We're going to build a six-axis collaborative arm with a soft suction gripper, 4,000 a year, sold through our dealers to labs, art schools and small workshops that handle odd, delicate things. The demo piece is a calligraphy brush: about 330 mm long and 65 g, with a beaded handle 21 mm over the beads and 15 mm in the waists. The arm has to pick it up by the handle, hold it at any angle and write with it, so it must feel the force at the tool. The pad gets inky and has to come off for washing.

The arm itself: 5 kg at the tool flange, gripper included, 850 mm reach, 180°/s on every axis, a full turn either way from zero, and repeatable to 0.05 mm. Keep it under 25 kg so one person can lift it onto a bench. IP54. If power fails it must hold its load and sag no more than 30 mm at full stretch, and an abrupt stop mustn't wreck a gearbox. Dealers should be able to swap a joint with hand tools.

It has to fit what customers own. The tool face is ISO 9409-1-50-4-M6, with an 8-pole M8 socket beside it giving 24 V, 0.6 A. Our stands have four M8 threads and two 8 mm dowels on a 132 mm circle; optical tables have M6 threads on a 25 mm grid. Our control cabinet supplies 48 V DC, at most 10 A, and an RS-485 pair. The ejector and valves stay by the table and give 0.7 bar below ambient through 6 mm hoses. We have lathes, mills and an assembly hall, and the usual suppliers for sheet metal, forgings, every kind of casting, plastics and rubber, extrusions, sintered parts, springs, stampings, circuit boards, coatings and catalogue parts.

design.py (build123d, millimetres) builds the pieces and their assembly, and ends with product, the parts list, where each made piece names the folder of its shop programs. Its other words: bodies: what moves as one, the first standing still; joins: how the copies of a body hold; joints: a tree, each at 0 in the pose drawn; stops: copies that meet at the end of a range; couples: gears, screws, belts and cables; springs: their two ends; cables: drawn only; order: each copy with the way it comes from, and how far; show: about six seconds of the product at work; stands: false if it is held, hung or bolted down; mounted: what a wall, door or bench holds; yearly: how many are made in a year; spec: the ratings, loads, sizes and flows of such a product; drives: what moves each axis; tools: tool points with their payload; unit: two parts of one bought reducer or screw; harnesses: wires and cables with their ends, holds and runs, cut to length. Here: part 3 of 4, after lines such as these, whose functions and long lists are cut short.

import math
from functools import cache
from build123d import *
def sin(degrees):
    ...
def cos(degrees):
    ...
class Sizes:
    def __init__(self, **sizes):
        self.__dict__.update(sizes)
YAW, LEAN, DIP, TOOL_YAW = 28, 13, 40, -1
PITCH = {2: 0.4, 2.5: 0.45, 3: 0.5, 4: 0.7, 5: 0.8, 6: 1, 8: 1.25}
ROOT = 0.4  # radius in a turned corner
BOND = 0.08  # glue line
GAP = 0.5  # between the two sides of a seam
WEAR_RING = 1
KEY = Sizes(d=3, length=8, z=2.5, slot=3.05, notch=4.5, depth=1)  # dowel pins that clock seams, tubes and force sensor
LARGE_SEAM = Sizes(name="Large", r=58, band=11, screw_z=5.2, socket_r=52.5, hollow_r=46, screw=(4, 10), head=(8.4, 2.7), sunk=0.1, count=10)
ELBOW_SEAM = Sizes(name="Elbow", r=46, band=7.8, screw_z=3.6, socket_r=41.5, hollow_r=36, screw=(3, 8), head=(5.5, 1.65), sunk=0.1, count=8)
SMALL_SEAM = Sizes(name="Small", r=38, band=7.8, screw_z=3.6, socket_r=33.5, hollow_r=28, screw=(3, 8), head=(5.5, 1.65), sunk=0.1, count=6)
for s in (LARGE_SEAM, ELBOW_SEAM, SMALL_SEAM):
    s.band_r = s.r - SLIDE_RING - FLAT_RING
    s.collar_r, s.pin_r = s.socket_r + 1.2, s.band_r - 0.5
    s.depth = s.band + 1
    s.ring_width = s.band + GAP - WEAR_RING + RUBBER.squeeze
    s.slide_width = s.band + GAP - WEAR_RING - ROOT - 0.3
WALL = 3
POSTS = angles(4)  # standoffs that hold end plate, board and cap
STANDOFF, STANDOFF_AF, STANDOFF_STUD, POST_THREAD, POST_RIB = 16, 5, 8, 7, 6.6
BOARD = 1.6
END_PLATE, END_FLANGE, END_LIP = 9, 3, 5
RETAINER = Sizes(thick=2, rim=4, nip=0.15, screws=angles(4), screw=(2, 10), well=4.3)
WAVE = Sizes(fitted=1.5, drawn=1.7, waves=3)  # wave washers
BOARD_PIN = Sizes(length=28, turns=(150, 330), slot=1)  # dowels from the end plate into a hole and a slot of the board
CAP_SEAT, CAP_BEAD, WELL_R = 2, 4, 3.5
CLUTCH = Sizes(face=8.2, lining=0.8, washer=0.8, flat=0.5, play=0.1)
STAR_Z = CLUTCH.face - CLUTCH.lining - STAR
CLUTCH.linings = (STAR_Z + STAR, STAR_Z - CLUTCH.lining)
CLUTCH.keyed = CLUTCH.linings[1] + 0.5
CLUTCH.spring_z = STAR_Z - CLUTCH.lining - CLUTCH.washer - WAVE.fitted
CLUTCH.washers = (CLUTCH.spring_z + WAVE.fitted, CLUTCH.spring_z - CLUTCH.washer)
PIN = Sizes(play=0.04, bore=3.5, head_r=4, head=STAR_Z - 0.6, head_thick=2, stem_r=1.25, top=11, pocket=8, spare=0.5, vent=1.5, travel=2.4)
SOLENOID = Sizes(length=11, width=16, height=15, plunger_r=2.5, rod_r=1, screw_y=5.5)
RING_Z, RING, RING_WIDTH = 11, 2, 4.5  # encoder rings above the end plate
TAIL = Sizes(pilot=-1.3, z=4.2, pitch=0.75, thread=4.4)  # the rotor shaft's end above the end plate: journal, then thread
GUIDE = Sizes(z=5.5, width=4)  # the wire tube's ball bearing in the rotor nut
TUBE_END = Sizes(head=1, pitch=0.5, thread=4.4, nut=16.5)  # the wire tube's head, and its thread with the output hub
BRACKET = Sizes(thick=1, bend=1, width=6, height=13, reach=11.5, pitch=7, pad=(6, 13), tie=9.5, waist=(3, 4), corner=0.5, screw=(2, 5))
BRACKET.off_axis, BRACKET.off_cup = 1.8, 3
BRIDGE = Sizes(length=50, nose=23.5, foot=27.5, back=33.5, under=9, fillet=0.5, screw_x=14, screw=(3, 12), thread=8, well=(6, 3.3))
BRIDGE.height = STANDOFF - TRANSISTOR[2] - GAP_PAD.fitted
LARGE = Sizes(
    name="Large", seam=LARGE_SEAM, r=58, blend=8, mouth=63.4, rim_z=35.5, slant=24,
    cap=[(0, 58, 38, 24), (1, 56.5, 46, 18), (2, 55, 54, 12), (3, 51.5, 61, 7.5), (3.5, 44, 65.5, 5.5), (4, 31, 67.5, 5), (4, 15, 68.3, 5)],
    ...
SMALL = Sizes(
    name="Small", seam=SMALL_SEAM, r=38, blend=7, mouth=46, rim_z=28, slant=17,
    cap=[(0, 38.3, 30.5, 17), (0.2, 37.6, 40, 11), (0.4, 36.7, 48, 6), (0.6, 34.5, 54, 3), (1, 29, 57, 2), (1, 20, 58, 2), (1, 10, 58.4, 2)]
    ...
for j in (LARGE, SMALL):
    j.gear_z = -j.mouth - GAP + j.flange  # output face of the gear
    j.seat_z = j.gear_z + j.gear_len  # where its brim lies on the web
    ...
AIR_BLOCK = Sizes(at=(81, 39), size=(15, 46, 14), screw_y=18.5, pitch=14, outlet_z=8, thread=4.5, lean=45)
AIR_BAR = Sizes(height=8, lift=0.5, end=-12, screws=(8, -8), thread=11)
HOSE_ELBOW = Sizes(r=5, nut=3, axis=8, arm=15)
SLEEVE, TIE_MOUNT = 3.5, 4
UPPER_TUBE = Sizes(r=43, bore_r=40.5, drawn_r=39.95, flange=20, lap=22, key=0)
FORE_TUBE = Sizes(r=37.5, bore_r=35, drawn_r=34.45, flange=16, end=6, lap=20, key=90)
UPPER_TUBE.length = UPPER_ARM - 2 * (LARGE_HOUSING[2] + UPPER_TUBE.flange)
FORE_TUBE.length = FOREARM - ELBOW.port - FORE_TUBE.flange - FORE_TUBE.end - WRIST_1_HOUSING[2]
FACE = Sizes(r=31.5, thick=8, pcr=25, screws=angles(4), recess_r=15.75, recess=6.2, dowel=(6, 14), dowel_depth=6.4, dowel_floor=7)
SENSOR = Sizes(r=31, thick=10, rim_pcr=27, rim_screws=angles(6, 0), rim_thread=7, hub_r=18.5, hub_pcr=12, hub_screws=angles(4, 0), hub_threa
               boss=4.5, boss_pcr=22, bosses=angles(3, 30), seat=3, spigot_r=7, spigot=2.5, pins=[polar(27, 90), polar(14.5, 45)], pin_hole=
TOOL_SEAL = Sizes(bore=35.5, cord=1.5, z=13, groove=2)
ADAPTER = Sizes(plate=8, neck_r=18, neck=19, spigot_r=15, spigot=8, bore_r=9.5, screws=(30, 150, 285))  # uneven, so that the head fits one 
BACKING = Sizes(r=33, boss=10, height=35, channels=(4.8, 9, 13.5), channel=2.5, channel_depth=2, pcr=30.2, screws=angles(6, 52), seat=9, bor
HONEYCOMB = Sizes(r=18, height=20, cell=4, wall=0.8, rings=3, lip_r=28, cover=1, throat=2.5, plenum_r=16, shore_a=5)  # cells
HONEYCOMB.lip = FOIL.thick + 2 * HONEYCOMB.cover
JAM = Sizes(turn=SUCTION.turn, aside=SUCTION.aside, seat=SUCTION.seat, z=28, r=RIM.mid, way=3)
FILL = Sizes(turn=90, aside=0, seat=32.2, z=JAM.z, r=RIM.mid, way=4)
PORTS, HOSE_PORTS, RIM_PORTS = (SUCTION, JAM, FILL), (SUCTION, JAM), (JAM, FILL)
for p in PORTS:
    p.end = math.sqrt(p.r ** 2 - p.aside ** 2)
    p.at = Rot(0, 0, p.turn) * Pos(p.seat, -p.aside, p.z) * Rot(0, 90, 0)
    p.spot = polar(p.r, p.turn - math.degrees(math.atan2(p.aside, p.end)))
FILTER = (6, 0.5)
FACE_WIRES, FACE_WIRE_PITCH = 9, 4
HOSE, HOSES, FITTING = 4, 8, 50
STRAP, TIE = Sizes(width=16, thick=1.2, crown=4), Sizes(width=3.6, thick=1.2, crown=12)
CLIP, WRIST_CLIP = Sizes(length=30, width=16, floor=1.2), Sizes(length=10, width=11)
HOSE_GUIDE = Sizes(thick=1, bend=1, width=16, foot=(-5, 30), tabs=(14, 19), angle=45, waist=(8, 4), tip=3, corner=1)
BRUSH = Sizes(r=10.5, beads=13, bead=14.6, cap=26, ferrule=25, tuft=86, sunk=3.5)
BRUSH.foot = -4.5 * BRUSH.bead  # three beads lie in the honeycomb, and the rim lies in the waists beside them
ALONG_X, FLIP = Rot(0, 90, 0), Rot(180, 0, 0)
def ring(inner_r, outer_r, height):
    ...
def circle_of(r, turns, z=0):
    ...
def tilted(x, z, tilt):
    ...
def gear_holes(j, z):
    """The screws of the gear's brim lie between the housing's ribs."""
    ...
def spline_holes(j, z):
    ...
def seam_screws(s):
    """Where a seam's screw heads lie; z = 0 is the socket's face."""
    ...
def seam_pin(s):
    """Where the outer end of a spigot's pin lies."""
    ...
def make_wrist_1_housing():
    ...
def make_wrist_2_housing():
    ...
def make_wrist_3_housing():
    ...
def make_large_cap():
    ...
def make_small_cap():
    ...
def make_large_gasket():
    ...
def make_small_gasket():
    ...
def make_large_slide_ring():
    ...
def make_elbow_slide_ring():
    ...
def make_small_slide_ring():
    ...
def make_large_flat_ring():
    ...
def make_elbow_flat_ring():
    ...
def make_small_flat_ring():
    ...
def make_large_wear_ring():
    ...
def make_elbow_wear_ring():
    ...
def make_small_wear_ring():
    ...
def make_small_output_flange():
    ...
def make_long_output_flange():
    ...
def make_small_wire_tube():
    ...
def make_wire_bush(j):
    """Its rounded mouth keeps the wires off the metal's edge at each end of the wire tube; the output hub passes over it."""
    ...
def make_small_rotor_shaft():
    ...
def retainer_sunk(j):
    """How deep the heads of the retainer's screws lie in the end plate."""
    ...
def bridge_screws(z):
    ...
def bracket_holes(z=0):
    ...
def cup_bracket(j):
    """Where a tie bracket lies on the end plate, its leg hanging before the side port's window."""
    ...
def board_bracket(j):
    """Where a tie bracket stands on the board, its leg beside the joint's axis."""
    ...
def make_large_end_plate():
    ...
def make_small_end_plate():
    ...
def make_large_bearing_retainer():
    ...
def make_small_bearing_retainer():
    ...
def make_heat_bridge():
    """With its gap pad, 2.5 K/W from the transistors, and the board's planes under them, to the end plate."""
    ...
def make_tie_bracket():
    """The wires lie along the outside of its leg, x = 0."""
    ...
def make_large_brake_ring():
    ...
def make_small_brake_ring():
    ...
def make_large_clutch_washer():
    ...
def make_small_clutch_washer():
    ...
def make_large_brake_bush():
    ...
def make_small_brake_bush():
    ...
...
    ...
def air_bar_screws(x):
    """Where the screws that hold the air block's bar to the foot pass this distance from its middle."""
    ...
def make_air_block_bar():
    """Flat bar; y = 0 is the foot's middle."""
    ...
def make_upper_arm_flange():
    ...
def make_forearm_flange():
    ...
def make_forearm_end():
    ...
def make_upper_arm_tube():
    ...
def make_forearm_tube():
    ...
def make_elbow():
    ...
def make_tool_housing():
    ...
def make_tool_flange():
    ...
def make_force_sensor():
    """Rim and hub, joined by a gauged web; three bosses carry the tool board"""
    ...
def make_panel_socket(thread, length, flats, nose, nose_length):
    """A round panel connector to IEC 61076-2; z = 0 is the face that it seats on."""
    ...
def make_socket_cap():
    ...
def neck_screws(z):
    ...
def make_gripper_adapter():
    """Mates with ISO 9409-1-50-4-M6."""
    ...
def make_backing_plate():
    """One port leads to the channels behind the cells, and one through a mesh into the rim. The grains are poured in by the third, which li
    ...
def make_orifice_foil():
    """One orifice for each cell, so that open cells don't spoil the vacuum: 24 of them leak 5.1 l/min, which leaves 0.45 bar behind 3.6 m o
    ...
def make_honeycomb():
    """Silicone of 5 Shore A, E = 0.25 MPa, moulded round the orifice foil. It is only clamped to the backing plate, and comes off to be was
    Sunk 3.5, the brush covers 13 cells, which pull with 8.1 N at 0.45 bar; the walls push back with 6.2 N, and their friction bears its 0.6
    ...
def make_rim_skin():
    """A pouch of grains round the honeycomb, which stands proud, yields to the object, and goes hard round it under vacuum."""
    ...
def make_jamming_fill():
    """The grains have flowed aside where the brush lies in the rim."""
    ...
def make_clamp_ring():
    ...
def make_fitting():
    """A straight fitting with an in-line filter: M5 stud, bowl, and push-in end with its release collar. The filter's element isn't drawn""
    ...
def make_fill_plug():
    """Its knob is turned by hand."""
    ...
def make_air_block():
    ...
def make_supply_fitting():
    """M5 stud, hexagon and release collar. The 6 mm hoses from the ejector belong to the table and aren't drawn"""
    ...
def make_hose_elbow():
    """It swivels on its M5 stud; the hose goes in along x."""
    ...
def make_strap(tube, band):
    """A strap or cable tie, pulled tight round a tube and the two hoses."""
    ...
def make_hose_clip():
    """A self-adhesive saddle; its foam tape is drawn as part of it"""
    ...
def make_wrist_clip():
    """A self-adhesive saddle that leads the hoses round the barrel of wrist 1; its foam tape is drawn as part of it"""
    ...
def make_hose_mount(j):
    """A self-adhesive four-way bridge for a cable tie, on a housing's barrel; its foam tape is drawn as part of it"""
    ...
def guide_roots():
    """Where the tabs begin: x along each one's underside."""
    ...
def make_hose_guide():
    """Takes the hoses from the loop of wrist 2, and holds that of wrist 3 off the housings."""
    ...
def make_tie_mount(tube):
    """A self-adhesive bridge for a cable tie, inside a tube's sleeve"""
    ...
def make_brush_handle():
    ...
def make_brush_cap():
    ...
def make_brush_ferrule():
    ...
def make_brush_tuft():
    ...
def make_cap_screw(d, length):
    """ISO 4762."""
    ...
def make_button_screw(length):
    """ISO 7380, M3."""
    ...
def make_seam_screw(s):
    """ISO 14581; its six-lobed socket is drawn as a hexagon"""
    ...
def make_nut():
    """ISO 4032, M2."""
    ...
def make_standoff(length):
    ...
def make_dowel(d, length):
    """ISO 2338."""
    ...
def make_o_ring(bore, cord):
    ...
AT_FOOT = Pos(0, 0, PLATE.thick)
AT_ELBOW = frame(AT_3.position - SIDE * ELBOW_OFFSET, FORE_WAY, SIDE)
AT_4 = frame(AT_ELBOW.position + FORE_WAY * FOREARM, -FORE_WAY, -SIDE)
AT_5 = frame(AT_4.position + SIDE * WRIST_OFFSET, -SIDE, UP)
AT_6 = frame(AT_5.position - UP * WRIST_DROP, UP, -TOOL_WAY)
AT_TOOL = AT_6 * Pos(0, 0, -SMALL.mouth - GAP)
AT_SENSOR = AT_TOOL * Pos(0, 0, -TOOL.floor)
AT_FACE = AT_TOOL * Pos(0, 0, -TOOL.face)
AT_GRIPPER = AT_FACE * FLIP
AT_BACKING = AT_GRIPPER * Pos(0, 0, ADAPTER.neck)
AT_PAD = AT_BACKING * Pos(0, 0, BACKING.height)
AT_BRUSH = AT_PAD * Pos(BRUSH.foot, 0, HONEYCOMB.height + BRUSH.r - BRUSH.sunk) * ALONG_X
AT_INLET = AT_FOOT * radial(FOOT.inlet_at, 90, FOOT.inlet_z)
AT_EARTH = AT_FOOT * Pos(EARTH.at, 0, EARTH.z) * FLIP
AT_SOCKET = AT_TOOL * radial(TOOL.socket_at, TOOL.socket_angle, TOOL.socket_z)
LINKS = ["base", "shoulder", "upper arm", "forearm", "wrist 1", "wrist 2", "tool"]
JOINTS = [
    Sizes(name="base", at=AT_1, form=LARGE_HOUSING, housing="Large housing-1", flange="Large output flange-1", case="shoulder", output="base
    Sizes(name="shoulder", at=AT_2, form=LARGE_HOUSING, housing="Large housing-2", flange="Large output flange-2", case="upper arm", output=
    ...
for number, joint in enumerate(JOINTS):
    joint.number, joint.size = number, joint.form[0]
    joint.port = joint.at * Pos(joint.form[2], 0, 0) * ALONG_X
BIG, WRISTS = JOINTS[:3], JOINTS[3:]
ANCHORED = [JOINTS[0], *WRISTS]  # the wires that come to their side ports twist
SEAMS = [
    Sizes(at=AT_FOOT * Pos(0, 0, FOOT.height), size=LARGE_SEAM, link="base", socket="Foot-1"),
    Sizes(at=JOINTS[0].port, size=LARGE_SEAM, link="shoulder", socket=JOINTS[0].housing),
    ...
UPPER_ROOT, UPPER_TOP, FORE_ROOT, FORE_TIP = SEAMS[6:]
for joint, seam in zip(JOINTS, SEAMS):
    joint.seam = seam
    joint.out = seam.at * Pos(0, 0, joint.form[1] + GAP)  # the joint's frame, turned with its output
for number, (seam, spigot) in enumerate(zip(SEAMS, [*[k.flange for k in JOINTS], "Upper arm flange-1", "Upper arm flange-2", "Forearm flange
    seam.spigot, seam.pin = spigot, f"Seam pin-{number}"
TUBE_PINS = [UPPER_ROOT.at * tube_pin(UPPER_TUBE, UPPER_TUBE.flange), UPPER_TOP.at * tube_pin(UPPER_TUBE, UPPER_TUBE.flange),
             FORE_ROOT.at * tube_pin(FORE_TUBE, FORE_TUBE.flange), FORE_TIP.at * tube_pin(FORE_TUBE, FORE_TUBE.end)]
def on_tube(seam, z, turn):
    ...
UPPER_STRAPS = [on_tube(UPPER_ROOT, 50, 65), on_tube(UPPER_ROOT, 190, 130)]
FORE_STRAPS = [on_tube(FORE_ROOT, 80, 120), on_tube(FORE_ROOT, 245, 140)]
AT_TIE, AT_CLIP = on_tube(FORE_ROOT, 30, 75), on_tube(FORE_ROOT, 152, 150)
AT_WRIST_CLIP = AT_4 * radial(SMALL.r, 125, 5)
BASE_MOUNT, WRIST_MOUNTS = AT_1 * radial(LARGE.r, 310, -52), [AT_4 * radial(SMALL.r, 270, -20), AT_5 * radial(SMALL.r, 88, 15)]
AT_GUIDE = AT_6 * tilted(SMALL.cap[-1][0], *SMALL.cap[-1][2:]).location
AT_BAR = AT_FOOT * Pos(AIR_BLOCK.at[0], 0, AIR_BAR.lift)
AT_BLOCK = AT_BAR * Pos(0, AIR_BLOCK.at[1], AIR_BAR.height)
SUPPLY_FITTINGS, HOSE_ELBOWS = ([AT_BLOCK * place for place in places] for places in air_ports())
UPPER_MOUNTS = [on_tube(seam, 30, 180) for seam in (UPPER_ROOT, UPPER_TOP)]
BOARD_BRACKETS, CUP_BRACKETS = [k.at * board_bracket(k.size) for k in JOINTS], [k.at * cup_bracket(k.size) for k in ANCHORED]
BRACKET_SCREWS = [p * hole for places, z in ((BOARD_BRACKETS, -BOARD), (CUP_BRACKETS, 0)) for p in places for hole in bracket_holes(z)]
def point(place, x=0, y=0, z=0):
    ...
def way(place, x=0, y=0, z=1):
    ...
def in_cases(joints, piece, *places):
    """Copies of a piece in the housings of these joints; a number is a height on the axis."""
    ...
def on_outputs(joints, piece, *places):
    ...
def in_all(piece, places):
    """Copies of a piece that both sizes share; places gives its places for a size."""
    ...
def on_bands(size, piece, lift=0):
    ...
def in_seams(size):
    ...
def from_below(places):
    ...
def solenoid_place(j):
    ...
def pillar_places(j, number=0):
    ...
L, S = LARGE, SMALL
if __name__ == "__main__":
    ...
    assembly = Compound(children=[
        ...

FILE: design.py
        *in_cases(BIG, make_large_bearing_retainer(), L.rear_z - RETAINER.thick),  # Large bearing retainer
        *in_cases(BIG, make_large_end_plate(), L.deck_z),  # Large end plate
        *in_cases(BIG, make_large_brake_bush(), Pos(-L.pin_r, 0, L.deck_z)),  # Large brake bush
        *in_cases(BIG, make_large_brake_pin(), Pos(-L.pin_r, 0, L.deck_z)),  # Large brake pin
        *in_cases(BIG, make_large_brake_ring(), L.deck_z + STAR_Z),  # Large brake ring
        *in_cases(BIG, make_clutch_lining(L), *[L.deck_z + z for z in CLUTCH.linings]),  # Large clutch lining
        *in_cases(BIG, make_large_clutch_washer(), *[L.deck_z + z for z in CLUTCH.washers]),  # Large clutch washer
        *in_cases(BIG, make_wave_washer(L.clutch), L.deck_z + CLUTCH.spring_z),  # Large clutch spring
        *in_cases(BIG, make_clutch_snap_ring(L), L.deck_z + hub_groove(L)[1]),  # Large clutch snap ring
        *in_cases(BIG, make_large_motor_hub(), L.deck_z),  # Large motor hub
        *in_cases(BIG, make_large_rotor_nut(), L.deck_z),  # Large rotor nut
        *in_cases(BIG, make_encoder_ring(L.motor_ring_r), L.deck_z + RING_Z),  # Large motor encoder ring
        *on_outputs(BIG, make_large_output_hub(), L.deck_z),  # Large output hub
        *on_outputs(BIG, make_encoder_ring(L.output_ring_r), L.deck_z + RING_Z),  # Large output encoder ring
        *in_cases(BIG, make_heat_bridge(), L.deck_z),  # Heat bridge
        *in_cases(BIG, make_cap_screw(*BRIDGE.screw), *from_below(bridge_screws(L.deck_z - END_PLATE + BRIDGE.well[1]))),  # Bridge screw
        *in_cases(BIG, make_gap_pad(), Pos(0, BRIDGE.nose, L.deck_z + BRIDGE.height)),  # Gap pad
        *in_cases(BIG, make_transistor(), *[Pos(x, y, L.board_z) for x, y in transistor_spots(L)]),  # Power transistor
        *in_cases(BIG, make_large_drive_board(), L.board_z),  # Large drive board
        *in_cases(BIG, make_standoff(L.pillars[0][0]), *pillar_places(L)),  # Large cap pillar
        *in_cases(BIG, make_standoff(L.pillars[1][0]), *pillar_places(L, 1)),  # Long cap pillar
        *in_cases(BIG, make_large_gasket(), Location(tilted(0, L.rim_z, L.slant))),  # Large gasket
        *in_cases(BIG, make_large_cap(), 0),  # Large cap

        AT_4 * make_wrist_1_housing(),  # Wrist 1 housing-1
        AT_5 * make_wrist_2_housing(),  # Wrist 2 housing-1
        AT_6 * make_wrist_3_housing(),  # Wrist 3 housing-1
        WRISTS[0].seam.at * make_long_output_flange(),  # Long output flange-1
        *on_outputs(WRISTS[1:], make_small_output_flange(), -S.mouth - GAP),  # Small output flange
        *in_cases(WRISTS, make_roller_outer_ring(S), S.gear_z),  # Small roller outer ring
        *in_cases(WRISTS, make_flexspline(S), S.gear_z),  # Small flexspline
        *on_outputs(WRISTS, make_roller_inner_ring(S), S.gear_z),  # Small roller inner ring
        *on_outputs(WRISTS, make_circular_spline(S), S.gear_z),  # Small circular spline
        *in_cases(WRISTS, make_wave_generator(S), S.gear_z),  # Small wave generator
        *in_cases(WRISTS, make_cap_screw(*S.gear_screw), *from_below(gear_holes(S, S.seat_z - S.race_len))),  # Small gear screw
        *on_outputs(WRISTS, make_cap_screw(*S.spline_screw), *from_below(spline_holes(S, S.gear_z - S.flange))),  # Small output screw
        *on_outputs(WRISTS, make_small_wire_tube(), 0),  # Small wire tube
        *on_outputs(WRISTS, make_wire_bush(S), S.tube_z, Pos(0, 0, S.deck_z + TUBE_END.nut) * FLIP),  # Small wire bush
        *on_outputs(WRISTS, make_bearing_inner(*tube_bearing(S)), S.deck_z + GUIDE.z),  # Small tube bearing inner
        *in_cases(WRISTS, make_bearing_outer(*tube_bearing(S)), S.deck_z + GUIDE.z),  # Small tube bearing outer
        *in_cases(WRISTS, make_shaft_seal(*S.web_seal), Pos(0, 0, S.seal_z + S.web_seal[2]) * FLIP),  # Small web seal
        *on_outputs(WRISTS, make_shaft_seal(*S.nose_seal), S.gear_z - S.nose_seal[2]),  # Small nose seal
        *in_cases(WRISTS, make_stator(S), S.stack_z),  # Small stator
        *in_cases(WRISTS, make_magnet_rotor(S), S.stack_z),  # Small magnet rotor
        *in_cases(WRISTS, make_small_rotor_shaft(), 0),  # Small rotor shaft
        *in_cases(WRISTS, make_bearing_inner(*rotor_bearing(S)), S.front_z, S.rear_z),  # Small bearing inner
        *in_cases(WRISTS, make_bearing_outer(*rotor_bearing(S)), S.front_z, S.rear_z),  # Small bearing outer
        *in_cases(WRISTS, make_bearing_snap_ring(S), S.snap_z),  # Small bearing snap ring
        *in_cases(WRISTS, make_wave_washer(S.preload), S.front_z - WAVE.fitted),  # Small preload washer
        *in_cases(WRISTS, make_small_bearing_retainer(), S.rear_z - RETAINER.thick),  # Small bearing retainer
        *in_cases(WRISTS, make_small_end_plate(), S.deck_z),  # Small end plate
        *in_cases(WRISTS, make_small_brake_bush(), Pos(-S.pin_r, 0, S.deck_z)),  # Small brake bush
        *in_cases(WRISTS, make_small_brake_pin(), Pos(-S.pin_r, 0, S.deck_z)),  # Small brake pin
        *in_cases(WRISTS, make_small_brake_ring(), S.deck_z + STAR_Z),  # Small brake ring
        *in_cases(WRISTS, make_clutch_lining(S), *[S.deck_z + z for z in CLUTCH.linings]),  # Small clutch lining
        *in_cases(WRISTS, make_small_clutch_washer(), *[S.deck_z + z for z in CLUTCH.washers]),  # Small clutch washer

        *in_cases(WRISTS, make_wave_washer(S.clutch), S.deck_z + CLUTCH.spring_z),  # Small clutch spring
        *in_cases(WRISTS, make_clutch_snap_ring(S), S.deck_z + hub_groove(S)[1]),  # Small clutch snap ring
        *in_cases(WRISTS, make_small_motor_hub(), S.deck_z),  # Small motor hub
        *in_cases(WRISTS, make_small_rotor_nut(), S.deck_z),  # Small rotor nut
        *in_cases(WRISTS, make_encoder_ring(S.motor_ring_r), S.deck_z + RING_Z),  # Small motor encoder ring
        *on_outputs(WRISTS, make_small_output_hub(), S.deck_z),  # Small output hub
        *on_outputs(WRISTS, make_encoder_ring(S.output_ring_r), S.deck_z + RING_Z),  # Small output encoder ring
        *in_cases(WRISTS, make_small_drive_board(), S.board_z),  # Small drive board
        *in_cases(WRISTS, make_standoff(S.pillars[0][0]), *pillar_places(S)),  # Small cap pillar
        *in_cases(WRISTS, make_small_gasket(), Location(tilted(0, S.rim_z, S.slant))),  # Small gasket
        *in_cases(WRISTS, make_small_cap(), 0),  # Small cap

        *in_all(make_standoff(STANDOFF), lambda j: circle_of(j.post_r, POSTS, j.deck_z)),  # Standoff
        *in_all(make_brake_spring(), lambda j: [Pos(-j.pin_r, 0, j.deck_z - PIN.pocket)]),  # Brake spring
        *in_all(make_cap_screw(*RETAINER.screw), lambda j: circle_of(j.retainer_pcr, RETAINER.screws, j.deck_z - retainer_sunk(j))),  # Retainer screw
        *in_all(make_dowel(KEY.d, BOARD_PIN.length), lambda j: circle_of(j.dowel_r, BOARD_PIN.turns, j.deck_z - END_PLATE)),  # Board pin
        *[p * make_tie_bracket() for p in BOARD_BRACKETS + CUP_BRACKETS],  # Tie bracket
        *[p * FLIP * make_cap_screw(*BRACKET.screw) for p in BRACKET_SCREWS],  # Bracket screw
        *[p * hole * make_nut() for p in BOARD_BRACKETS for hole in bracket_holes(BRACKET.thick)],  # Bracket nut
        *in_all(make_solenoid(), solenoid_place),  # Solenoid
        *in_all(make_solenoid_plunger(), solenoid_place),  # Solenoid plunger
        *in_all(make_cap_screw(2, 5), lambda j: [Pos(-j.pin_r, y, j.board_z) * FLIP for y in (SOLENOID.screw_y, -SOLENOID.screw_y)]),  # Solenoid screw
        *in_all(make_encoder_reader(), lambda j: [Pos(x, y, j.board_z) for x, y in j.readers]),  # Encoder reader
        *in_all(make_button_screw(8), lambda j: [seat * Pos(0, 0, CAP_SEAT) for seat in j.cap_seats]),  # Cap screw
        *in_cases(WRISTS, make_button_screw(6), *circle_of(S.post_r, POSTS[::2], S.board_z + BOARD)),  # Board screw

        *[seam.at * make_upper_arm_flange() for seam in (UPPER_ROOT, UPPER_TOP)],  # Upper arm flange
        UPPER_ROOT.at * Pos(0, 0, UPPER_TUBE.flange) * make_upper_arm_tube(),  # Upper arm tube-1
        AT_ELBOW * make_elbow(),  # Elbow-1
        FORE_ROOT.at * make_forearm_flange(),  # Forearm flange-1
        on_tube(FORE_ROOT, FORE_TUBE.flange, FORE_TUBE.key) * make_forearm_tube(),  # Forearm tube-1
        FORE_TIP.at * make_forearm_end(),  # Forearm end-1
        *[p * make_tie_mount(UPPER_TUBE) for p in UPPER_MOUNTS],  # Upper arm tie mount
        *[p * FLIP * make_dowel(KEY.d, KEY.length) for p in TUBE_PINS],  # Tube pin
        *[seam.at * seam_pin(seam.size) * FLIP * make_dowel(KEY.d, KEY.length) for seam in SEAMS],  # Seam pin
        *in_seams(LARGE_SEAM),  # Seam screw M4
        *in_seams(SMALL_SEAM),  # Seam screw M3
        *on_bands(LARGE_SEAM, make_large_slide_ring(), ROOT),  # Large slide ring
        *on_bands(LARGE_SEAM, make_large_flat_ring()),  # Large flat ring
        *on_bands(LARGE_SEAM, make_large_wear_ring(), LARGE_SEAM.band + GAP - WEAR_RING),  # Large wear ring
        *on_bands(ELBOW_SEAM, make_elbow_slide_ring(), ROOT),  # Elbow slide ring
        *on_bands(ELBOW_SEAM, make_elbow_flat_ring()),  # Elbow flat ring
        *on_bands(ELBOW_SEAM, make_elbow_wear_ring(), ELBOW_SEAM.band + GAP - WEAR_RING),  # Elbow wear ring
        *on_bands(SMALL_SEAM, make_small_slide_ring(), ROOT),  # Small slide ring
        *on_bands(SMALL_SEAM, make_small_flat_ring()),  # Small flat ring
        *on_bands(SMALL_SEAM, make_small_wear_ring(), SMALL_SEAM.band + GAP - WEAR_RING),  # Small wear ring

        AT_TOOL * make_tool_housing(),  # Tool housing-1
        AT_FACE * make_tool_flange(),  # Tool flange-1
        AT_FACE * Pos(0, 0, TOOL_SEAL.z) * make_o_ring(TOOL_SEAL.bore, TOOL_SEAL.cord),  # Tool seal-1
        AT_SENSOR * make_force_sensor(),  # Force sensor-1
        *[AT_SENSOR * Pos(x, y, -KEY.length / 2) * make_dowel(KEY.d, KEY.length) for x, y in SENSOR.pins],  # Sensor pin
        *[AT_SENSOR * p * make_cap_screw(3, 16) for p in circle_of(SENSOR.rim_pcr, SENSOR.rim_screws, SENSOR.thick)],  # Sensor rim screw
        *[AT_SENSOR * p * make_cap_screw(4, 16) for p in circle_of(SENSOR.hub_pcr, SENSOR.hub_screws, SENSOR.thick)],  # Sensor hub screw
        AT_SENSOR * Pos(0, 0, SENSOR.thick + SENSOR.boss) * make_tool_board(),  # Tool board-1
        *[AT_SENSOR * p * make_button_screw(6) for p in circle_of(SENSOR.boss_pcr, SENSOR.bosses, SENSOR.thick + SENSOR.boss + BOARD)],  # Tool board screw
        AT_SOCKET * make_panel_socket(8, 6, 10, 8, 5),  # Tool socket-1
        AT_SOCKET * make_socket_cap(),  # Socket cap-1

        AT_GRIPPER * make_gripper_adapter(),  # Gripper adapter-1
        AT_GRIPPER * Pos(FACE.pcr, 0, ADAPTER.plate - FACE.dowel[1]) * make_dowel(*FACE.dowel),  # Tool dowel-1
        *[AT_GRIPPER * p * make_cap_screw(6, 14) for p in circle_of(FACE.pcr, FACE.screws, ADAPTER.plate)],  # Adapter screw
        AT_BACKING * make_backing_plate(),  # Backing plate-1
        *[AT_BACKING * p * make_seam_screw(SMALL_SEAM) for p in neck_screws(0)],  # Neck screw
        AT_PAD * Pos(*JAM.spot, -FILTER[1]) * ring(0, FILTER[0] / 2 - 0.1, FILTER[1]),  # Port filter-1
        AT_PAD * make_honeycomb(),  # Honeycomb-1
        AT_PAD * Pos(0, 0, HONEYCOMB.cover) * make_orifice_foil(),  # Orifice foil-1
        AT_PAD * Pos(0, 0, HONEYCOMB.lip) * make_rim_skin(),  # Rim skin-1
        AT_PAD * Pos(0, 0, HONEYCOMB.lip) * make_jamming_fill(),  # Jamming fill-1
        AT_PAD * make_clamp_ring(),  # Clamp ring-1
        *[AT_BACKING * p * FLIP * make_cap_screw(2.5, 30) for p in circle_of(BACKING.pcr, BACKING.screws, BACKING.boss)],  # Clamp screw
        *[AT_BACKING * port.at * make_fitting() for port in HOSE_PORTS],  # Hose fitting
        AT_BACKING * FILL.at * make_fill_plug(),  # Fill plug-1
        AT_BLOCK * make_air_block(),  # Air block-1
        *[AT_BAR * Pos(0, y, AIR_BAR.height + AIR_BLOCK.size[2]) * make_cap_screw(4, 20) for _, y in air_block_holes()],  # Air block screw
        AT_BAR * make_air_block_bar(),  # Air block bar-1
        *[AT_BAR * p * make_cap_screw(4, 25) for p in air_bar_screws(AIR_BLOCK.size[0] / 2)],  # Air bar screw
        *[p * make_supply_fitting() for p in SUPPLY_FITTINGS],  # Supply fitting
        *[p * make_hose_elbow() for p in HOSE_ELBOWS],  # Hose elbow
        BASE_MOUNT * make_hose_mount(L),  # Large hose mount-1
        *[p * make_hose_mount(S) for p in WRIST_MOUNTS],  # Small hose mount
        AT_GUIDE * make_hose_guide(),  # Hose guide-1
        AT_WRIST_CLIP * make_wrist_clip(),  # Wrist clip-1
        *[p * make_strap(UPPER_TUBE, STRAP) for p in UPPER_STRAPS],  # Upper arm strap
        *[p * make_strap(FORE_TUBE, STRAP) for p in FORE_STRAPS],  # Forearm strap
        AT_CLIP * make_hose_clip(),  # Hose clip-1
        AT_TIE * make_strap(FORE_TUBE, TIE),  # Hose tie-1

        AT_BRUSH * make_brush_handle(),  # Brush handle-1
        AT_BRUSH * Pos(0, 0, BRUSH.beads * BRUSH.bead) * make_brush_cap(),  # Brush cap-1
        AT_BRUSH * make_brush_ferrule(),  # Brush ferrule-1
        AT_BRUSH * Pos(0, 0, -BRUSH.ferrule) * make_brush_tuft(),  # Brush tuft-1
    ])


# ================================================================ the product
GREY, BLUE, BRIGHT = "#7b7b78 paint", "#a9c3d1 plastic", "aluminium"
ALUMINIUM, DIE_CAST = "aluminium 6061-T6", "aluminium A380"
RATIO, EFFICIENCY = 101, 0.75
# N m: the motor's rated and peak torque, the gear's limit of mean torque, and the controller's limit at the joint
RATINGS = {
    LARGE: Sizes(gear="size 25", motor=(1.5, 4.5), gear_limit=140, peak=150, bearing=6805, tube_bearing=6702, stator=350, rotor=215,
                 gear_grams=(500, 370, 170, 110, 200), phase="AWG16 silicone", amps=8.8),
    SMALL: Sizes(gear="size 14", motor=(0.3, 0.9), gear_limit=14, peak=28, bearing=6803, tube_bearing=6700, stator=70, rotor=17,
                 gear_grams=(165, 110, 45, 50, 45), phase="AWG24 silicone", amps=2),
}
TRAVEL = 360
ZEROS = (YAW - 135, 90 + LEAN, 90 - LEAN + DIP, DIP - 180, -90 - YAW - TOOL_YAW, 35)
KEY_PIN = f"ISO2338 {KEY.d}x{KEY.length}"
BRAKE_SOLENOID = "push solenoid 96 ohm with solder pins, 2.4 stroke: 1.5 N at full stroke on 48 V for 0.1 s, 3 N holding at 1.5 W"
GEAR_PARTS = ("roller outer ring", "roller inner ring", "circular spline", "flexspline", "wave generator")


def made(name, material, finish, **more):
    return {name: {"folder": name.lower().replace(" ", "_"), "material": material, "finish": finish, **more}}


def bought(name, what, material=None, finish=None, grams=None, **more):
    told = {"material": material, "finish": finish, "grams": grams}
    return {name: {"bought": what, **{key: value for key, value in told.items() if value}, **more}}


def thread(male, d, place, start, end, pitch=None):
    return {"male": male, "d": d, "pitch": pitch or PITCH[d], "from": point(place, z=start), "to": point(place, z=end)}


def standoff_entry(name, length):
    return bought(name, f"hex standoff M3 x {length}, male-female", "stainless steel 303", "steel", length / 7,
                  threads=[thread(True, 3, Pos(), 0, -STANDOFF_STUD), thread(False, 3, Pos(), length, length - STANDOFF_STUD)])


def wave_entry(name, w):
    return bought(name, f"wave washer {w.d} x {w.bore} x {w.thick}, {WAVE.waves} waves, free height {w.free}", "spring steel", "steel", flexible=True)


def joint_pieces(j):
    n, r, d = j.name, RATINGS[j], j.spline_screw[0]
    gear = f"strain wave reducer {r.gear}, high-torque hat type, {RATIO}:1, with sealed crossed roller bearing"
    motor = f"frameless servo motor {2 * j.stator_r:g} x {j.stack}, 48 V, {r.motor[0]} N m rated, {r.motor[1]} N m peak"
    guide = f"shielded ball bearing {r.tube_bearing}-2Z, {2 * j.tube_r:g} x {2 * j.guide_r:g} x {GUIDE.width}"
    pieces = {}
    for part, grams in zip(GEAR_PARTS, r.gear_grams):
        pieces |= bought(f"{n} {part}", gear, "bearing steel 100Cr6", "steel", grams)
    pieces[f"{n} roller inner ring"]["threads"] = [thread(False, d, p, 0, 3 * d) for p in spline_holes(j, j.spline_len)]
    return {
        **pieces,
        **bought(f"{n} gear screw", "ISO4762 M%dx%d" % j.gear_screw),
        **bought(f"{n} output screw", "ISO4762 M%dx%d" % j.spline_screw),
        **bought(f"{n} stator", motor, "electrical steel M270-35A", "copper", r.stator),
        **bought(f"{n} magnet rotor", motor, "steel C45", "blackened steel", r.rotor),
        **bought(f"{n} bearing inner", f"BEARING {r.bearing}"),  # shielded, and greased for life
        **bought(f"{n} bearing outer", f"BEARING {r.bearing}"),
        **bought(f"{n} tube bearing inner", guide, "bearing steel 100Cr6", "steel"),
        **bought(f"{n} tube bearing outer", guide, "bearing steel 100Cr6", "steel"),
        **bought(f"{n} web seal", "radial shaft seal %d x %d x %d" % j.web_seal, "rubber NBR", "black rubber"),
        **bought(f"{n} nose seal", "radial shaft seal %d x %d x %d" % j.nose_seal, "rubber NBR", "black rubber"),
        **bought(f"{n} bearing snap ring", f"snap ring SB {j.bearing[1]}, a circlip for bores", "spring steel", "blackened steel", flexible=True),
        **bought(f"{n} clutch snap ring", f"snap ring SW {2 * j.skirt_r}, a circlip for shafts", "spring steel", "blackened steel", flexible=True),
        **bought(f"{n} clutch lining", f"dry friction washer for a {2 * j.skirt_r} mm hub, friction 0.35", "phenolic laminate", "#6b5238 plastic"),
        **wave_entry(f"{n} clutch spring", j.clutch), **wave_entry(f"{n} preload washer", j.preload),
        **bought(f"{n} motor encoder ring", f"incremental magnetic encoder ring, bore {2 * j.motor_ring_r:g}", "stainless steel 430", "blackened steel", 5),
        **bought(f"{n} output encoder ring", f"absolute magnetic encoder ring, bore {2 * j.output_ring_r:g}", "stainless steel 430", "blackened steel", 3),
        **bought(f"{n} wire bush", f"flanged cable bush for a {2 * j.tube_r - 2:g} mm hole", "PA6", "white plastic", 0.2),
        **standoff_entry(f"{n} cap pillar", j.pillars[0][0]),
        **made(f"{n} output flange", ALUMINIUM, BRIGHT),
        **made(f"{n} wire tube", "stainless steel 304", "stainless steel",
               threads=[thread(True, 2 * j.tube_r, Pos(0, 0, j.deck_z + TUBE_END.nut), 0, -TUBE_END.thread, TUBE_END.pitch)]),
        **made(f"{n} rotor shaft", "alloy steel 42CrMo4", "steel",
               threads=[thread(True, 2 * j.tail_r, Pos(0, 0, j.deck_z + TAIL.z), 0, -TAIL.thread, TAIL.pitch)]),
        **made(f"{n} end plate", ALUMINIUM, BRIGHT),
        **made(f"{n} bearing retainer", "stainless steel 304", "stainless steel"),
        **made(f"{n} brake bush", "alloy steel 42CrMo4", "steel"),
        **made(f"{n} brake pin", "alloy steel 42CrMo4", "steel"),
        **made(f"{n} brake ring", "spring steel", "steel"),
        **made(f"{n} clutch washer", "spring steel", "steel"),
        **made(f"{n} motor hub", "free-cutting steel 11SMnPb30", "steel"),
        **made(f"{n} rotor nut", "free-cutting steel 11SMnPb30", "steel", threads=[thread(False, 2 * j.tail_r, Pos(), 0, TAIL.thread, TAIL.pitch)]),
        **made(f"{n} output hub", ALUMINIUM, BRIGHT, threads=[thread(False, 2 * j.tube_r, Pos(), RING_Z + RING, TUBE_END.nut, TUBE_END.pitch)]),
        **made(f"{n} drive board", "FR4", "green plastic"),
        **made(f"{n} gasket", "foam", "black rubber"),
        **made(f"{n} cap", "PC-ABS", BLUE),
    }


def seam_pieces(s):
    d, length = s.screw
    return {**made(f"{s.name} slide ring", "PTFE", "grey plastic", flexible=True),
            **made(f"{s.name} wear ring", "PTFE", "#d6d6d2 plastic"),
            **made(f"{s.name} flat ring", "rubber NBR", "black rubber"),
            **bought(f"Seam screw M{d}", f"countersunk hexalobular screw ISO 14581 M{d}x{length}, pre-coated with threadlocker", "bolt steel 23MnB4", "zinc steel", d * d / 13,
                     threads=[thread(True, d, Pos(), -s.head[1], -length)])}


def copies(name, count, first=1):
    return [f"{name}-{first + k}" for k in range(count)]


def own(k, part, count=1):
    """A joint's copies of a piece of its size."""
    return copies(f"{k.size.name} {part}", count, k.number % 3 * count + 1)


def shared(k, name, count=1):
    """A joint's copies of a piece that all six use."""
    return copies(name, count, k.number * count + 1)


def one(k, part):
    return (shared(k, part) if part[0].isupper() else own(k, part))[0]


def cap_screws(k):
    return copies("Cap screw", len(k.size.cap_posts), 1 + sum(len(m.size.cap_posts) for m in JOINTS[:k.number]))


def board_screws(k):
    return copies("Board screw", 2, k.number % 3 * 2 + 1) if k.size is SMALL else []


def cap_pillars(k):
    return own(k, "cap pillar", 2) + (shared(k, "Long cap pillar", 2) if k in BIG else [])


def board_anchor(k):
    """The tie bracket on a joint's board, its screws and their nuts."""
    return [shared(k, "Tie bracket"), shared(k, "Bracket screw", 2), shared(k, "Bracket nut", 2)]


def cup_anchor(k):
    """The tie bracket on a joint's end plate and its screws, if it has one."""
    if k not in ANCHORED:
        return []
    before = len(JOINTS) + ANCHORED.index(k)
    return [copies("Tie bracket", 1, before + 1), copies("Bracket screw", 2, 2 * before + 1)]


def cooling(k):
    """A large joint's heat bridge, its screws and its gap pad."""
    return [shared(k, "Heat bridge"), shared(k, "Bridge screw", 2), shared(k, "Gap pad")] if k in BIG else []


def soldered(k):
    """The bought pieces under a joint's board."""
    return shared(k, "Encoder reader", 3) + (shared(k, "Power transistor", 6) if k in BIG else [])


def seam_copies(seam):
    """A seam's screws, slide ring, flat ring and wear ring."""
    s, before = seam.size, SEAMS[:SEAMS.index(seam)]
    number = 1 + sum(m.size is s for m in before)
    first = 1 + sum(m.size.count for m in before if m.size.screw == s.screw)
    return [*copies(f"Seam screw M{s.screw[0]}", s.count, first), *[f"{s.name} {kind} ring-{number}" for kind in ("slide", "flat", "wear")]]


BRUSH_PARTS = ["Brush handle-1", "Brush cap-1", "Brush ferrule-1", "Brush tuft-1"]
# Each with its place, its link and the copy that it is bonded to.
HOSE_HOLDERS = [("Large hose mount-1", BASE_MOUNT, "shoulder", JOINTS[0].housing), ("Small hose mount-1", WRIST_MOUNTS[0], "forearm", JOINTS[3].housing),
                ("Small hose mount-2", WRIST_MOUNTS[1], "wrist 1", JOINTS[4].housing), ("Hose guide-1", AT_GUIDE, "wrist 2", one(JOINTS[5], "cap")),
                ("Wrist clip-1", AT_WRIST_CLIP, "forearm", JOINTS[3].housing)]


def all_bodies():
    bodies = {link: [] for link in LINKS}
    bodies["base"] += ["Base plate-1", "Foot-1", "Air block bar-1", *copies("Supply fitting", 2), *copies("Hose elbow", 2)]
    bodies["upper arm"] += [*copies("Upper arm flange", 2), "Upper arm tube-1", *copies("Upper arm tie mount", 2), *copies("Upper arm strap", 2)]
    bodies["forearm"] += ["Elbow-1", "Forearm flange-1", "Forearm tube-1", "Forearm end-1", "Hose clip-1", "Hose tie-1",
                          *copies("Forearm strap", 2)]
    bodies["tool"] += ["Tool housing-1", "Tool flange-1", "Tool seal-1", "Force sensor-1", *copies("Sensor rim screw", 6), *copies("Sensor hub screw", 4),
                       *copies("Sensor pin", 2), "Tool board-1", *copies("Tool board screw", 3), "Tool socket-1", "Socket cap-1",
                       "Gripper adapter-1", "Tool dowel-1", *copies("Adapter screw", 4), "Orifice foil-1",
                       "Backing plate-1", *copies("Neck screw", 3), "Port filter-1", "Honeycomb-1", "Rim skin-1", "Jamming fill-1", "Clamp ring-1",
                       *copies("Clamp screw", 6), *copies("Hose fitting", 2), "Fill plug-1", *BRUSH_PARTS]
    for seam in SEAMS:
        bodies[seam.link] += seam_copies(seam)
    for seam, pin in zip(SEAMS[6:], copies("Tube pin", 4)):
        bodies[seam.link] += [seam.pin, pin]
    for k in JOINTS:
        j = k.size
        bodies[k.case] += [k.housing, *[one(k, part) for part in ("roller outer ring", "flexspline", "stator", "web seal", "end plate", "bearing snap ring",
                                                                  "preload washer", "bearing retainer", "brake bush", "drive board", "gasket", "cap",
                                                                  "Brake spring", "Solenoid")],
                           *own(k, "gear screw", j.count), *own(k, "bearing outer", 2), *shared(k, "Retainer screw", 4), *shared(k, "Board pin", 2),
                           *cap_pillars(k), *shared(k, "Standoff", 4), *shared(k, "Solenoid screw", 2), *soldered(k), *cap_screws(k), *board_screws(k),
                           *[name for names in board_anchor(k) + cup_anchor(k) + cooling(k) for name in names]]
        bodies[k.output] += [k.flange, k.seam.pin, *[one(k, part) for part in ("roller inner ring", "circular spline", "nose seal", "wire tube",
                                                                               "tube bearing inner", "output hub", "output encoder ring")],
                             *own(k, "wire bush", 2), *own(k, "output screw", j.count)]
        bodies[f"{k.name} rotor"] = [*[one(k, part) for part in ("rotor shaft", "magnet rotor", "wave generator", "clutch spring", "motor hub", "rotor nut",
                                                                 "clutch snap ring", "motor encoder ring", "tube bearing outer")],
                                     *own(k, "bearing inner", 2), *own(k, "clutch lining", 2), *own(k, "clutch washer", 2)]
        bodies[f"{k.name} clutch"] = [one(k, "brake ring")]
        bodies[f"{k.name} brake"] = [one(k, "brake pin"), one(k, "Solenoid plunger")]
    for name, _, link, _ in HOSE_HOLDERS:
        bodies[link].append(name)
    return bodies


def joint_joins(k):
    pairs = [("magnet rotor", "rotor shaft", "glue"), ("wave generator", "rotor shaft", "press"), ("gasket", "cap", "glue"),
             ("motor encoder ring", "motor hub", "glue"), ("output encoder ring", "output hub", "glue"),
             ("brake bush", "end plate", "press"), ("clutch snap ring", "motor hub", "snap")]
    return [*[[one(k, a), one(k, b), how] for a, b, how in pairs],
            [one(k, "stator"), k.housing, "glue"], [one(k, "web seal"), k.housing, "press"], [one(k, "bearing snap ring"), k.housing, "snap"],
            [one(k, "wire tube"), k.flange, "press"], [one(k, "nose seal"), k.flange, "press"],
            *[[bush, one(k, "wire tube"), "glue"] for bush in own(k, "wire bush", 2)],
            *[[inner, one(k, "rotor shaft"), "press"] for inner in own(k, "bearing inner", 2)],
            *[[pin, one(k, "end plate"), "press"] for pin in shared(k, "Board pin", 2)],
            *[[part, one(k, "drive board"), "solder"] for part in soldered(k)]]


def joint_axes(k):
    """The axis itself, its rotor, the brake ring that slips on it under overload, and the brake pin, which is drawn released."""
    line = {"at": point(k.at), "axis": way(k.at)}
    return [{"name": k.name, "type": "hinge", "on": LINKS[k.number], "moves": LINKS[k.number + 1], **line,
             "range": [ZEROS[k.number] - TRAVEL, ZEROS[k.number] + TRAVEL]},
            {"name": f"{k.name} rotor", "type": "hinge", "on": k.case, "moves": f"{k.name} rotor", **line},
            {"name": f"{k.name} clutch", "type": "hinge", "on": f"{k.name} rotor", "moves": f"{k.name} clutch", **line,
             "holds_by": [own(k, "clutch lining", 2)[1], one(k, "brake ring")]},
            {"name": f"{k.name} brake", "type": "slide", "on": k.case, "moves": f"{k.name} brake", "at": point(k.at, -k.size.pin_r, 0, k.size.deck_z),
             "axis": way(k.at), "range": [0, PIN.travel], "holds_by": [one(k, "Solenoid"), one(k, "Solenoid plunger")]}]


# ---------------------------------------------------------------- order of assembly
def put(names, place, side=1, travel=40):
    """A step along the z of a place: from above it (1) or from below (-1)."""
    return {"put": [names] if isinstance(names, str) else names, "from": way(place, z=side), "travel": travel}


def group(name, first, *steps):
    return {"group": name, "steps": [{"put": [first]}, *steps]}


def pin_spigot(seam):
    return put(seam.pin, seam.at * seam_pin(seam.size), 1, 15)


def ring_sockets(copy):
    """A wear ring goes on each socket of this copy, before its spigot comes."""
    return [put(seam_copies(seam)[-1], seam.at, 1, 15) for seam in SEAMS if seam.socket == copy]


def rotor_cartridge(k):
    """Rotor, end plate and brake are built on the bench, where the shaft stands in a slotted plate by its flats and the nut lies open."""
    at = k.at
    (front_in, rear_in), (front_out, rear_out) = own(k, "bearing inner", 2), own(k, "bearing outer", 2)
    linings, washers = own(k, "clutch lining", 2), own(k, "clutch washer", 2)
    clutch = [linings[0], one(k, "brake ring"), linings[1], washers[0], one(k, "clutch spring"), washers[1], one(k, "clutch snap ring")]
    return group(
        f"{k.name} rotor", one(k, "rotor shaft"), put(one(k, "magnet rotor"), at, 1, 60), put([front_in, front_out], at, -1, 60),
        group(f"{k.name} end plate", one(k, "end plate"), put([one(k, "brake bush"), *shared(k, "Board pin", 2)], at), put([rear_in, rear_out], at, -1),
              put(one(k, "bearing retainer"), at, -1), put(shared(k, "Retainer screw", 4), at), *[put(names, at) for names in cup_anchor(k)]),
        put(f"@{k.name} end plate", at, 1, 60),
        *[put(one(k, part), at) for part in ("Brake spring", "brake pin")],
        group(f"{k.name} clutch", one(k, "motor hub"), *[put(name, at, -1, 20) for name in clutch]),
        put(f"@{k.name} clutch", at), put(one(k, "rotor nut"), at),
        *[put(names, at, side) for names, side in zip(cooling(k), (1, -1, 1))])


def joint_module(k):
    j, at, far = k.size, k.at, 2.5 * k.size.r
    front_bush, rear_bush = own(k, "wire bush", 2)
    return group(
        f"{k.name} joint", k.housing,
        put(one(k, "bearing snap ring"), at, -1, 60), put(one(k, "stator"), at, 1, far), put(one(k, "preload washer"), at, 1, far),
        rotor_cartridge(k), put(f"@{k.name} rotor", at, 1, far),
        put(shared(k, "Standoff", 4), at, 1, far),
        put(one(k, "web seal"), at, -1, 60),
        put([one(k, part) for part in GEAR_PARTS], at, -1, 60),
        put(own(k, "gear screw", j.count), at, -1, 70),
        group(f"{k.name} output", k.flange, pin_spigot(k.seam), put(one(k, "nose seal"), at), put(one(k, "wire tube"), at, -1, far), put(front_bush, at, -1)),
        put(f"@{k.name} output", at, -1, far),
        put(own(k, "output screw", j.count), at, -1, 50),
        put([one(k, "tube bearing inner"), one(k, "tube bearing outer")], at, 1, far),
        *[put(one(k, part), at, 1, far) for part in ("motor encoder ring", "output hub", "output encoder ring")],
        put(rear_bush, at, 1, far),
        group(f"{k.name} board", one(k, "drive board"), put(soldered(k), at, -1),
              put([one(k, "Solenoid"), one(k, "Solenoid plunger")], at), put(shared(k, "Solenoid screw", 2), at, -1),
              *[put(names, at, side) for names, side in zip(board_anchor(k), (1, -1, 1))]),
        put(f"@{k.name} board", at, 1, far),
        put(cap_pillars(k) + board_screws(k), at, 1, far),
        *ring_sockets(k.housing))


def tube_end(seam):
    """A tube's flange with its two pins."""
    number = SEAMS.index(seam) - 6
    return group(f"tube end {number + 1}", seam.spigot, pin_spigot(seam), put(f"Tube pin-{number + 1}", TUBE_PINS[number], 1, 25))


def fit_cap(k):
    return [group(f"{k.name} cap", one(k, "cap"), put(one(k, "gasket"), k.at, -1, 60)), put(f"@{k.name} cap", k.at, 1, 60), put(cap_screws(k), k.at)]


def close_seam(seam):
    *screws, slide, flat, _ = seam_copies(seam)
    return [*[put(name, seam.at * place, 1, 12) for name, place in zip(screws, seam_screws(seam.size))],
            {"put": [slide], "in_place": "opened"}, {"put": [flat], "in_place": "opened"}]


def fit_joint(k, seam, side):
    return [joint_module(k), put(f"@{k.name} joint", seam.at, side), *close_seam(seam)]

def all_steps():
    base, shoulder, elbow, wrist_1, wrist_2, wrist_3 = JOINTS
    return [
        {"put": ["Base plate-1"]}, put(copies("Foot dowel", 2), AT_FOOT),
        group("foot", "Foot-1", put("Base inlet-1", AT_INLET), put("Earth screw-1", AT_EARTH), *ring_sockets("Foot-1"),
              put("Foot cover-1", AT_FOOT, -1), put(copies("Cover screw", 4), AT_FOOT, -1)),
        put("@foot", AT_FOOT), put(copies("Foot bolt", 4), AT_FOOT),
        group("air block", "Air block-1", put(copies("Supply fitting", 2), AT_BLOCK), put(copies("Hose elbow", 2), HOSE_ELBOWS[0]),
              put("Air block bar-1", AT_BLOCK, -1), put(copies("Air block screw", 2), AT_BLOCK)),
        put("@air block", ALONG_X), put(copies("Air bar screw", 2), ALONG_X),
        # The inlet's leads hang out of the open foot, and are threaded up the base joint while it is held over its seat.
        *fit_joint(base, base.seam, 1),
        *fit_joint(shoulder, shoulder.seam, 1),
        group("upper arm", "Upper arm tube-1", tube_end(UPPER_ROOT), put("@tube end 1", UPPER_ROOT.at, -1), tube_end(UPPER_TOP), put("@tube end 2", UPPER_TOP.at, -1),
              put("Upper arm tie mount-1", UPPER_ROOT.at, -1, 60), put("Upper arm tie mount-2", UPPER_TOP.at, -1, 60)),
        put("@upper arm", UPPER_ROOT.at), *close_seam(UPPER_ROOT),
        *fit_joint(elbow, UPPER_TOP, -1),
        group("elbow piece", "Elbow-1", *ring_sockets("Elbow-1")), put("@elbow piece", elbow.seam.at, -1), *close_seam(elbow.seam),
        group("forearm", "Forearm end-1", *tube_end(FORE_TIP)["steps"][1:], put("Forearm tube-1", FORE_TIP.at),
              tube_end(FORE_ROOT), put("@tube end 3", FORE_ROOT.at, -1)),
        put("@forearm", FORE_ROOT.at), *close_seam(FORE_ROOT),
        *fit_joint(wrist_1, FORE_TIP, -1),
        *fit_joint(wrist_2, wrist_1.seam, -1),
        *fit_joint(wrist_3, wrist_2.seam, -1),
        group("tool end", "Tool housing-1", group("sensor", "Force sensor-1", put(copies("Sensor pin", 2), AT_TOOL, -1)), put("@sensor", AT_TOOL, 1, 50),
              put(copies("Sensor rim screw", 6), AT_TOOL, 1, 60),
              group("tool flange", "Tool flange-1", put("Tool seal-1", AT_TOOL)), put("@tool flange", AT_TOOL, -1),
              put(copies("Sensor hub screw", 4), AT_TOOL, 1, 60), put("Tool board-1", AT_TOOL), put(copies("Tool board screw", 3), AT_TOOL),
              put("Tool socket-1", AT_SOCKET), put("Socket cap-1", AT_SOCKET), *ring_sockets("Tool housing-1")),
        put("@tool end", AT_TOOL, -1), *close_seam(wrist_3.seam),
        *[step for k in JOINTS for step in fit_cap(k)],
        # The dowel is pressed into the adapter on the bench, flush with its front, and only slips into the tool flange.
        group("adapter", "Gripper adapter-1", put("Tool dowel-1", AT_GRIPPER, -1)), put("@adapter", AT_GRIPPER), put(copies("Adapter screw", 4), AT_GRIPPER, 1, 50),
        group("gripper", "Clamp ring-1", put("Rim skin-1", AT_PAD, -1), put("Jamming fill-1", AT_PAD, -1),
              group("pad", "Orifice foil-1", {"put": ["Honeycomb-1"], "in_place": "poured"}), put("@pad", AT_PAD, -1),
              put("Port filter-1", AT_PAD, -1), put("Backing plate-1", AT_PAD, -1), put(copies("Clamp screw", 6), AT_PAD, -1),
              *[put(name, AT_BACKING * port.at) for name, port in zip(("Hose fitting-1", "Hose fitting-2", "Fill plug-1"), PORTS)]),
        put("@gripper", AT_GRIPPER),
        *[put(name, AT_BACKING * place) for name, place in zip(copies("Neck screw", 3), neck_screws(0))],
        *[put(name, place) for name, place, _, _ in HOSE_HOLDERS],
        put("Hose clip-1", AT_CLIP * ALONG_X), {"put": ["Hose tie-1", *copies("Upper arm strap", 2), *copies("Forearm strap", 2)], "in_place": "wound"},
        put(BRUSH_PARTS, AT_GRIPPER),
    ]


# ---------------------------------------------------------------- wiring
# Rails: 48 V from the cabinet through the base inlet, 4.2 A in use, limited there to 10 A, chained from board to board with the RS-485 pair.
#   Each pole has two wires and two 6 A contacts all the way to the tool, so that every length bears those 10 A: AWG20 up to the elbow, 14 A,
#   and AWG22 beyond, 10.5 A. Wrists and tool take 4.1 A at their rating and 7.7 A at their peak; the controller slows a move that would ask for over 10.
#   Each drive board makes 12 V, 0.1 A (gate drivers) and 3.3 V, 0.2 A (processors, encoders); the tool board 24 V, 0.6 A and 3.3 V.
# Earth: the inlet's fifth lead, to a screw in the foot. 48 V is safe to touch; each board bleeds its housing's static to the earthed return.
# Motors: three half bridges with a shunt each on the joint's own board, by the phase leads to J3.
# Brakes: the solenoid's pins, J4, from 48 V through Q9 and Q10 in series, one for each processor.
# Encoders: under each board, the opposed heads A1 and A3 on the output ring, chained on one select line, and A2 on the motor's.
#   A joint is zeroed anew after its board has been off.
# Force sensor: A1 of the tool board. Tool inputs and outputs: J2 there, to the M8 socket.
# Stop, category 1: the button is on the pendant. The drives slow the arm under power; then, 0.5 s later at most, the cabinet's contactors open and
#   the springs set the brake pins. Either processor of a joint cuts its solenoid and its upper gates if the two disagree,
#   the bus falls silent or the 48 V fails. The lower gates then short the motor, which brakes it while the board's charge lasts.
#   At a touch, which the shunts show as more current than the move accounts for, the drives stop and back away.
#   Braking energy goes to the cabinet's dump resistor, on the arm's side of the contactors; a diode on each board clamps what is left.
# Twist: the wires are fine-stranded with PTFE skins, and lie loose, so that each twists by itself; only the data pair is laid up. With the joint at its
#   zero, heat-stabilised ties hold them on screwed brackets: on the axis over the wire tube, clear of its turning bush, and behind a loop beyond it.
BUS = (("+48V", "red"), ("GND", "black"), ("BUS_A", "white"), ("+48V", "red"), ("GND", "black"), ("BUS_B", "blue"))
# AWG of power and data, and the bundle's diameter.
THICK, THIN = Sizes(power=20, data=26, d=3.6), Sizes(power=22, data=26, d=3.2)


def points(place, *spots):
    return [point(place, *spot) for spot in spots]


def plug(k, ref, **more):
    return {"board": one(k, "drive board"), "ref": ref, **more}


def plug_way(k):
    """The length and the way from J1 over the bracket's leg to its tie."""
    j, top = k.size, k.size.board_z + BOARD
    return [34 if j is LARGE else 33, *points(k.at, (0, j.sockets[0][1] + 5, top + 20), (0, -5, top + 19))]


def tube_way(k):
    """From the tie over the board straight down the wire tube."""
    return points(k.at, (0, 0, k.size.board_z), (0, 0, 0), (0, 0, k.size.tube_z))


def board_way(k):
    """From J2 down past the board."""
    j, top = k.size, k.size.board_z + BOARD
    x = (j.cup_r + j.r - WALL) / 2
    return points(k.at, (j.sockets[1][0] + 6, 0, top + 21), (x - 1, 0, top + 14), (x, 0, top - 5))


def port_loop(k):
    """From the end plate's bracket, out of the window, and once round the side port's hollow to its axis."""
    if k.size is LARGE:
        return points(k.at, (53, 0, -3), (62, 4, -17), (62, 22, -30), (60, 38, -10), (60, 33, 18), (61, 15, 26), (58, 4, 13), (61, 0, 2))
    return points(k.at, (37, -1, -5.5), (41, -8, -14), (40, -20, -7), (40, -18, 11), (39, -7, 13), (38, -2, 4))


def in_tube(copy, place, tube, wires):
    return {"tie": copy, "at": point(place, tube.bore_r - BOND - SLEEVE - TIE_MOUNT - wires.d / 2), "along": way(place)}


def on_bracket(anchor, place, wires):
    return {"tie": anchor[0][0], "at": point(place, wires.d / 2, 0, BRACKET.tie), "along": way(place)}


def on_board(k, wires):
    return on_bracket(board_anchor(k), k.at * board_bracket(k.size), wires)


def on_cup(k, wires):
    return on_bracket(cup_anchor(k), k.at * cup_bracket(k.size), wires)


def bus_harness(name, size, amps, after, start, end, way_there, cover=None, **holds):
    wires = [[net, f"a.{pin}", f"b.{pin}", *((f"AWG{size.data} PTFE flex {colour} twisted pair", 0.05) if net.startswith("BUS") else
                                            (f"AWG{size.power} PTFE flex {colour}", amps / 2))] for pin, (net, colour) in enumerate(BUS, 1)]
    run = ["a", *way_there, "b"]
    return {"name": name, "after": after, "ends": {"a": start, "b": end}, "holds": holds, "runs": [{"via": run, "cover": cover} if cover else run], "wires": wires}


def motor_harness(k):
    j, r = k.size, RATINGS[k.size]
    top, y = j.board_z + BOARD, j.cup_r + (7 if j is LARGE else 2.5)
    over = [(0, y - 5, top + 2)] if j is LARGE else [(0, y - 1, top + 13), (0, 23, top + 18), (0, 17.5, top + 15)]
    leads = {"on": one(k, "stator"), "by": "lead", "at": point(k.at, 0, j.lead_r, j.stack_z + j.stack + j.turns), "out": way(k.at), "row": way(k.at, -1, 0, 0), "pitch": 2.9}
    return {"name": f"{k.name} motor".capitalize(), "after": one(k, "stator"), "ends": {"m": leads, "d": plug(k, "J3", after=f"@{k.name} board")},
            "runs": [["m", 47 if j is LARGE else 70, *points(k.at, (0, j.lead_r + 2, j.deck_z), (0, y, top - 4), *over), "d"]],
            "wires": [[net, f"m.{pin}", f"d.{pin}", f"{r.phase} {colour}", r.amps] for pin, (net, colour) in enumerate(zip("UVW", ("brown", "orange", "yellow")), 1)]}


def hose_holds():
    """The last number is the angle at which the hoses cross the tube, barrel or tab."""
    def strapped(copy, place, r, skew):
        return {"by": copy, "at": point(place, r + HOSES / 2), "along": way(place, 0, sin(skew), cos(skew))}

    def tied(copy, place, skew):
        return {"tie": copy, "at": point(place, z=TIE_MOUNT + HOSES / 2), "along": way(place, -cos(skew), sin(skew), 0)}

    def guided(tab, skew):
        g, root = HOSE_GUIDE, AT_GUIDE * guide_roots()[tab]
        return {"tie": "Hose guide-1", "at": point(root, g.tabs[tab] - g.tip - g.waist[1] / 2, 0, g.thick + HOSES / 2), "along": way(root, cos(skew), sin(skew), 0)}

    return {"block": {"at": point(AT_BLOCK, 15, -33, 35), "along": [-0.03, -0.87, 0.48]},
            "base": tied("Large hose mount-1", BASE_MOUNT, 242),
            "shoulder": strapped("Upper arm strap-1", UPPER_STRAPS[0], UPPER_TUBE.r, 20),
            "under elbow": strapped("Upper arm strap-2", UPPER_STRAPS[1], UPPER_TUBE.r, 20),
            "tie": strapped("Hose tie-1", AT_TIE, FORE_TUBE.r, 55),
            "over elbow": strapped("Forearm strap-1", FORE_STRAPS[0], FORE_TUBE.r, 25),
            "clip": strapped("Hose clip-1", AT_CLIP, FORE_TUBE.r + CLIP.floor, 0),
            "forearm": strapped("Forearm strap-2", FORE_STRAPS[1], FORE_TUBE.r, -15),
            "wrist clip": {"by": "Wrist clip-1", "at": point(AT_WRIST_CLIP, z=CLIP.floor + HOSES / 2), "along": way(AT_WRIST_CLIP, 0, 1, 0)},
            "wrist 1": tied("Small hose mount-1", WRIST_MOUNTS[0], 146),
            "wrist 2": tied("Small hose mount-2", WRIST_MOUNTS[1], 75),
            "guide": guided(0, 160), "wrist 3": guided(1, -25),
            "gripper": {"at": [-231, -416, 171], "along": [0.48, 0.86, 0.17]}}


def hose_harness():
    """Suction and jamming hoses, side by side on the outside. Each joint has a loop of its own, which winds a full turn round it either way."""
    mouths = [*[place * Pos(HOSE_ELBOW.arm, 0, HOSE_ELBOW.axis) * ALONG_X for place in HOSE_ELBOWS],
              *[AT_BACKING * port.at * Pos(0, 0, FITTING) for port in HOSE_PORTS]]
    ends = {name: {"on": copy, "by": "fitting", "at": point(place), "out": way(place)}
            for name, copy, place in zip(("suction supply", "jam supply", "suction", "jam"), copies("Hose elbow", 2) + copies("Hose fitting", 2), mouths)}
    return {"name": "Air hoses", "after": "Forearm strap-2", "ends": ends, "holds": hose_holds(),
            "runs": [["suction supply", 23, "block"], ["jam supply", 34, "block"],
                     ["block", 472, [90, -30, 95], [80, -25, 165], [60, 15, 210], [20, 70, 235], [-30, 105, 220], [-50, 95, 155], "base"],
                     ["base", 565, [45, 90, 75], [60, 155, 30], [15, 210, 60], [-30, 195, 115], [-50, 145, 175], [-65, 95, 235], "shoulder", 151, "under elbow"],
                     ["under elbow", 498, [-180, 55, 505], [-150, 50, 570], [-95, 25, 605], [-45, -15, 615], [-15, -80, 605], [-30, -145, 580], "tie", 62, "over elbow"],
                     ["over elbow", 77, "clip", 94, "forearm", 117, [-202, -355, 380], "wrist clip", 118, [-200, -370, 300], "wrist 1"],
                     ["wrist 1", 390, [-210, -265, 310], [-205, -210, 300], [-165, -185, 320], [-145, -215, 350], [-175, -255, 360], [-230, -265, 350], "wrist 2"],
                     ["wrist 2", 455, [-330, -205, 355], [-360, -155, 335], [-370, -110, 295], [-350, -85, 230], [-315, -110, 190], [-295, -170, 190], "guide", 58, "wrist 3"],
                     ["wrist 3", 490, [-325, -175, 330], [-295, -150, 370], [-245, -175, 360], [-215, -235, 300], [-210, -300, 225], [-210, -375, 185], "gripper"],
                     ["gripper", 25, "suction"], ["gripper", 34, "jam"]],
            "cables": [{"kind": "white PU hose", "d": HOSE, "from": f"{line} supply", "to": line} for line in ("suction", "jam")]}


def face_wires():
    """Fine threads across the honeycomb's mouth, potted at its rim, which curl it round what presses on them."""
    rows = [(k - (FACE_WIRES - 1) / 2) * FACE_WIRE_PITCH for k in range(FACE_WIRES)]
    return [{"d": 0.2, "finish": "white plastic",
             "through": [["tool", point(AT_PAD, x, side * math.sqrt(HONEYCOMB.r ** 2 - x * x), HONEYCOMB.height), way(AT_PAD, 0, 1, 0)] for side in (-1, 1)]}
            for x in rows]
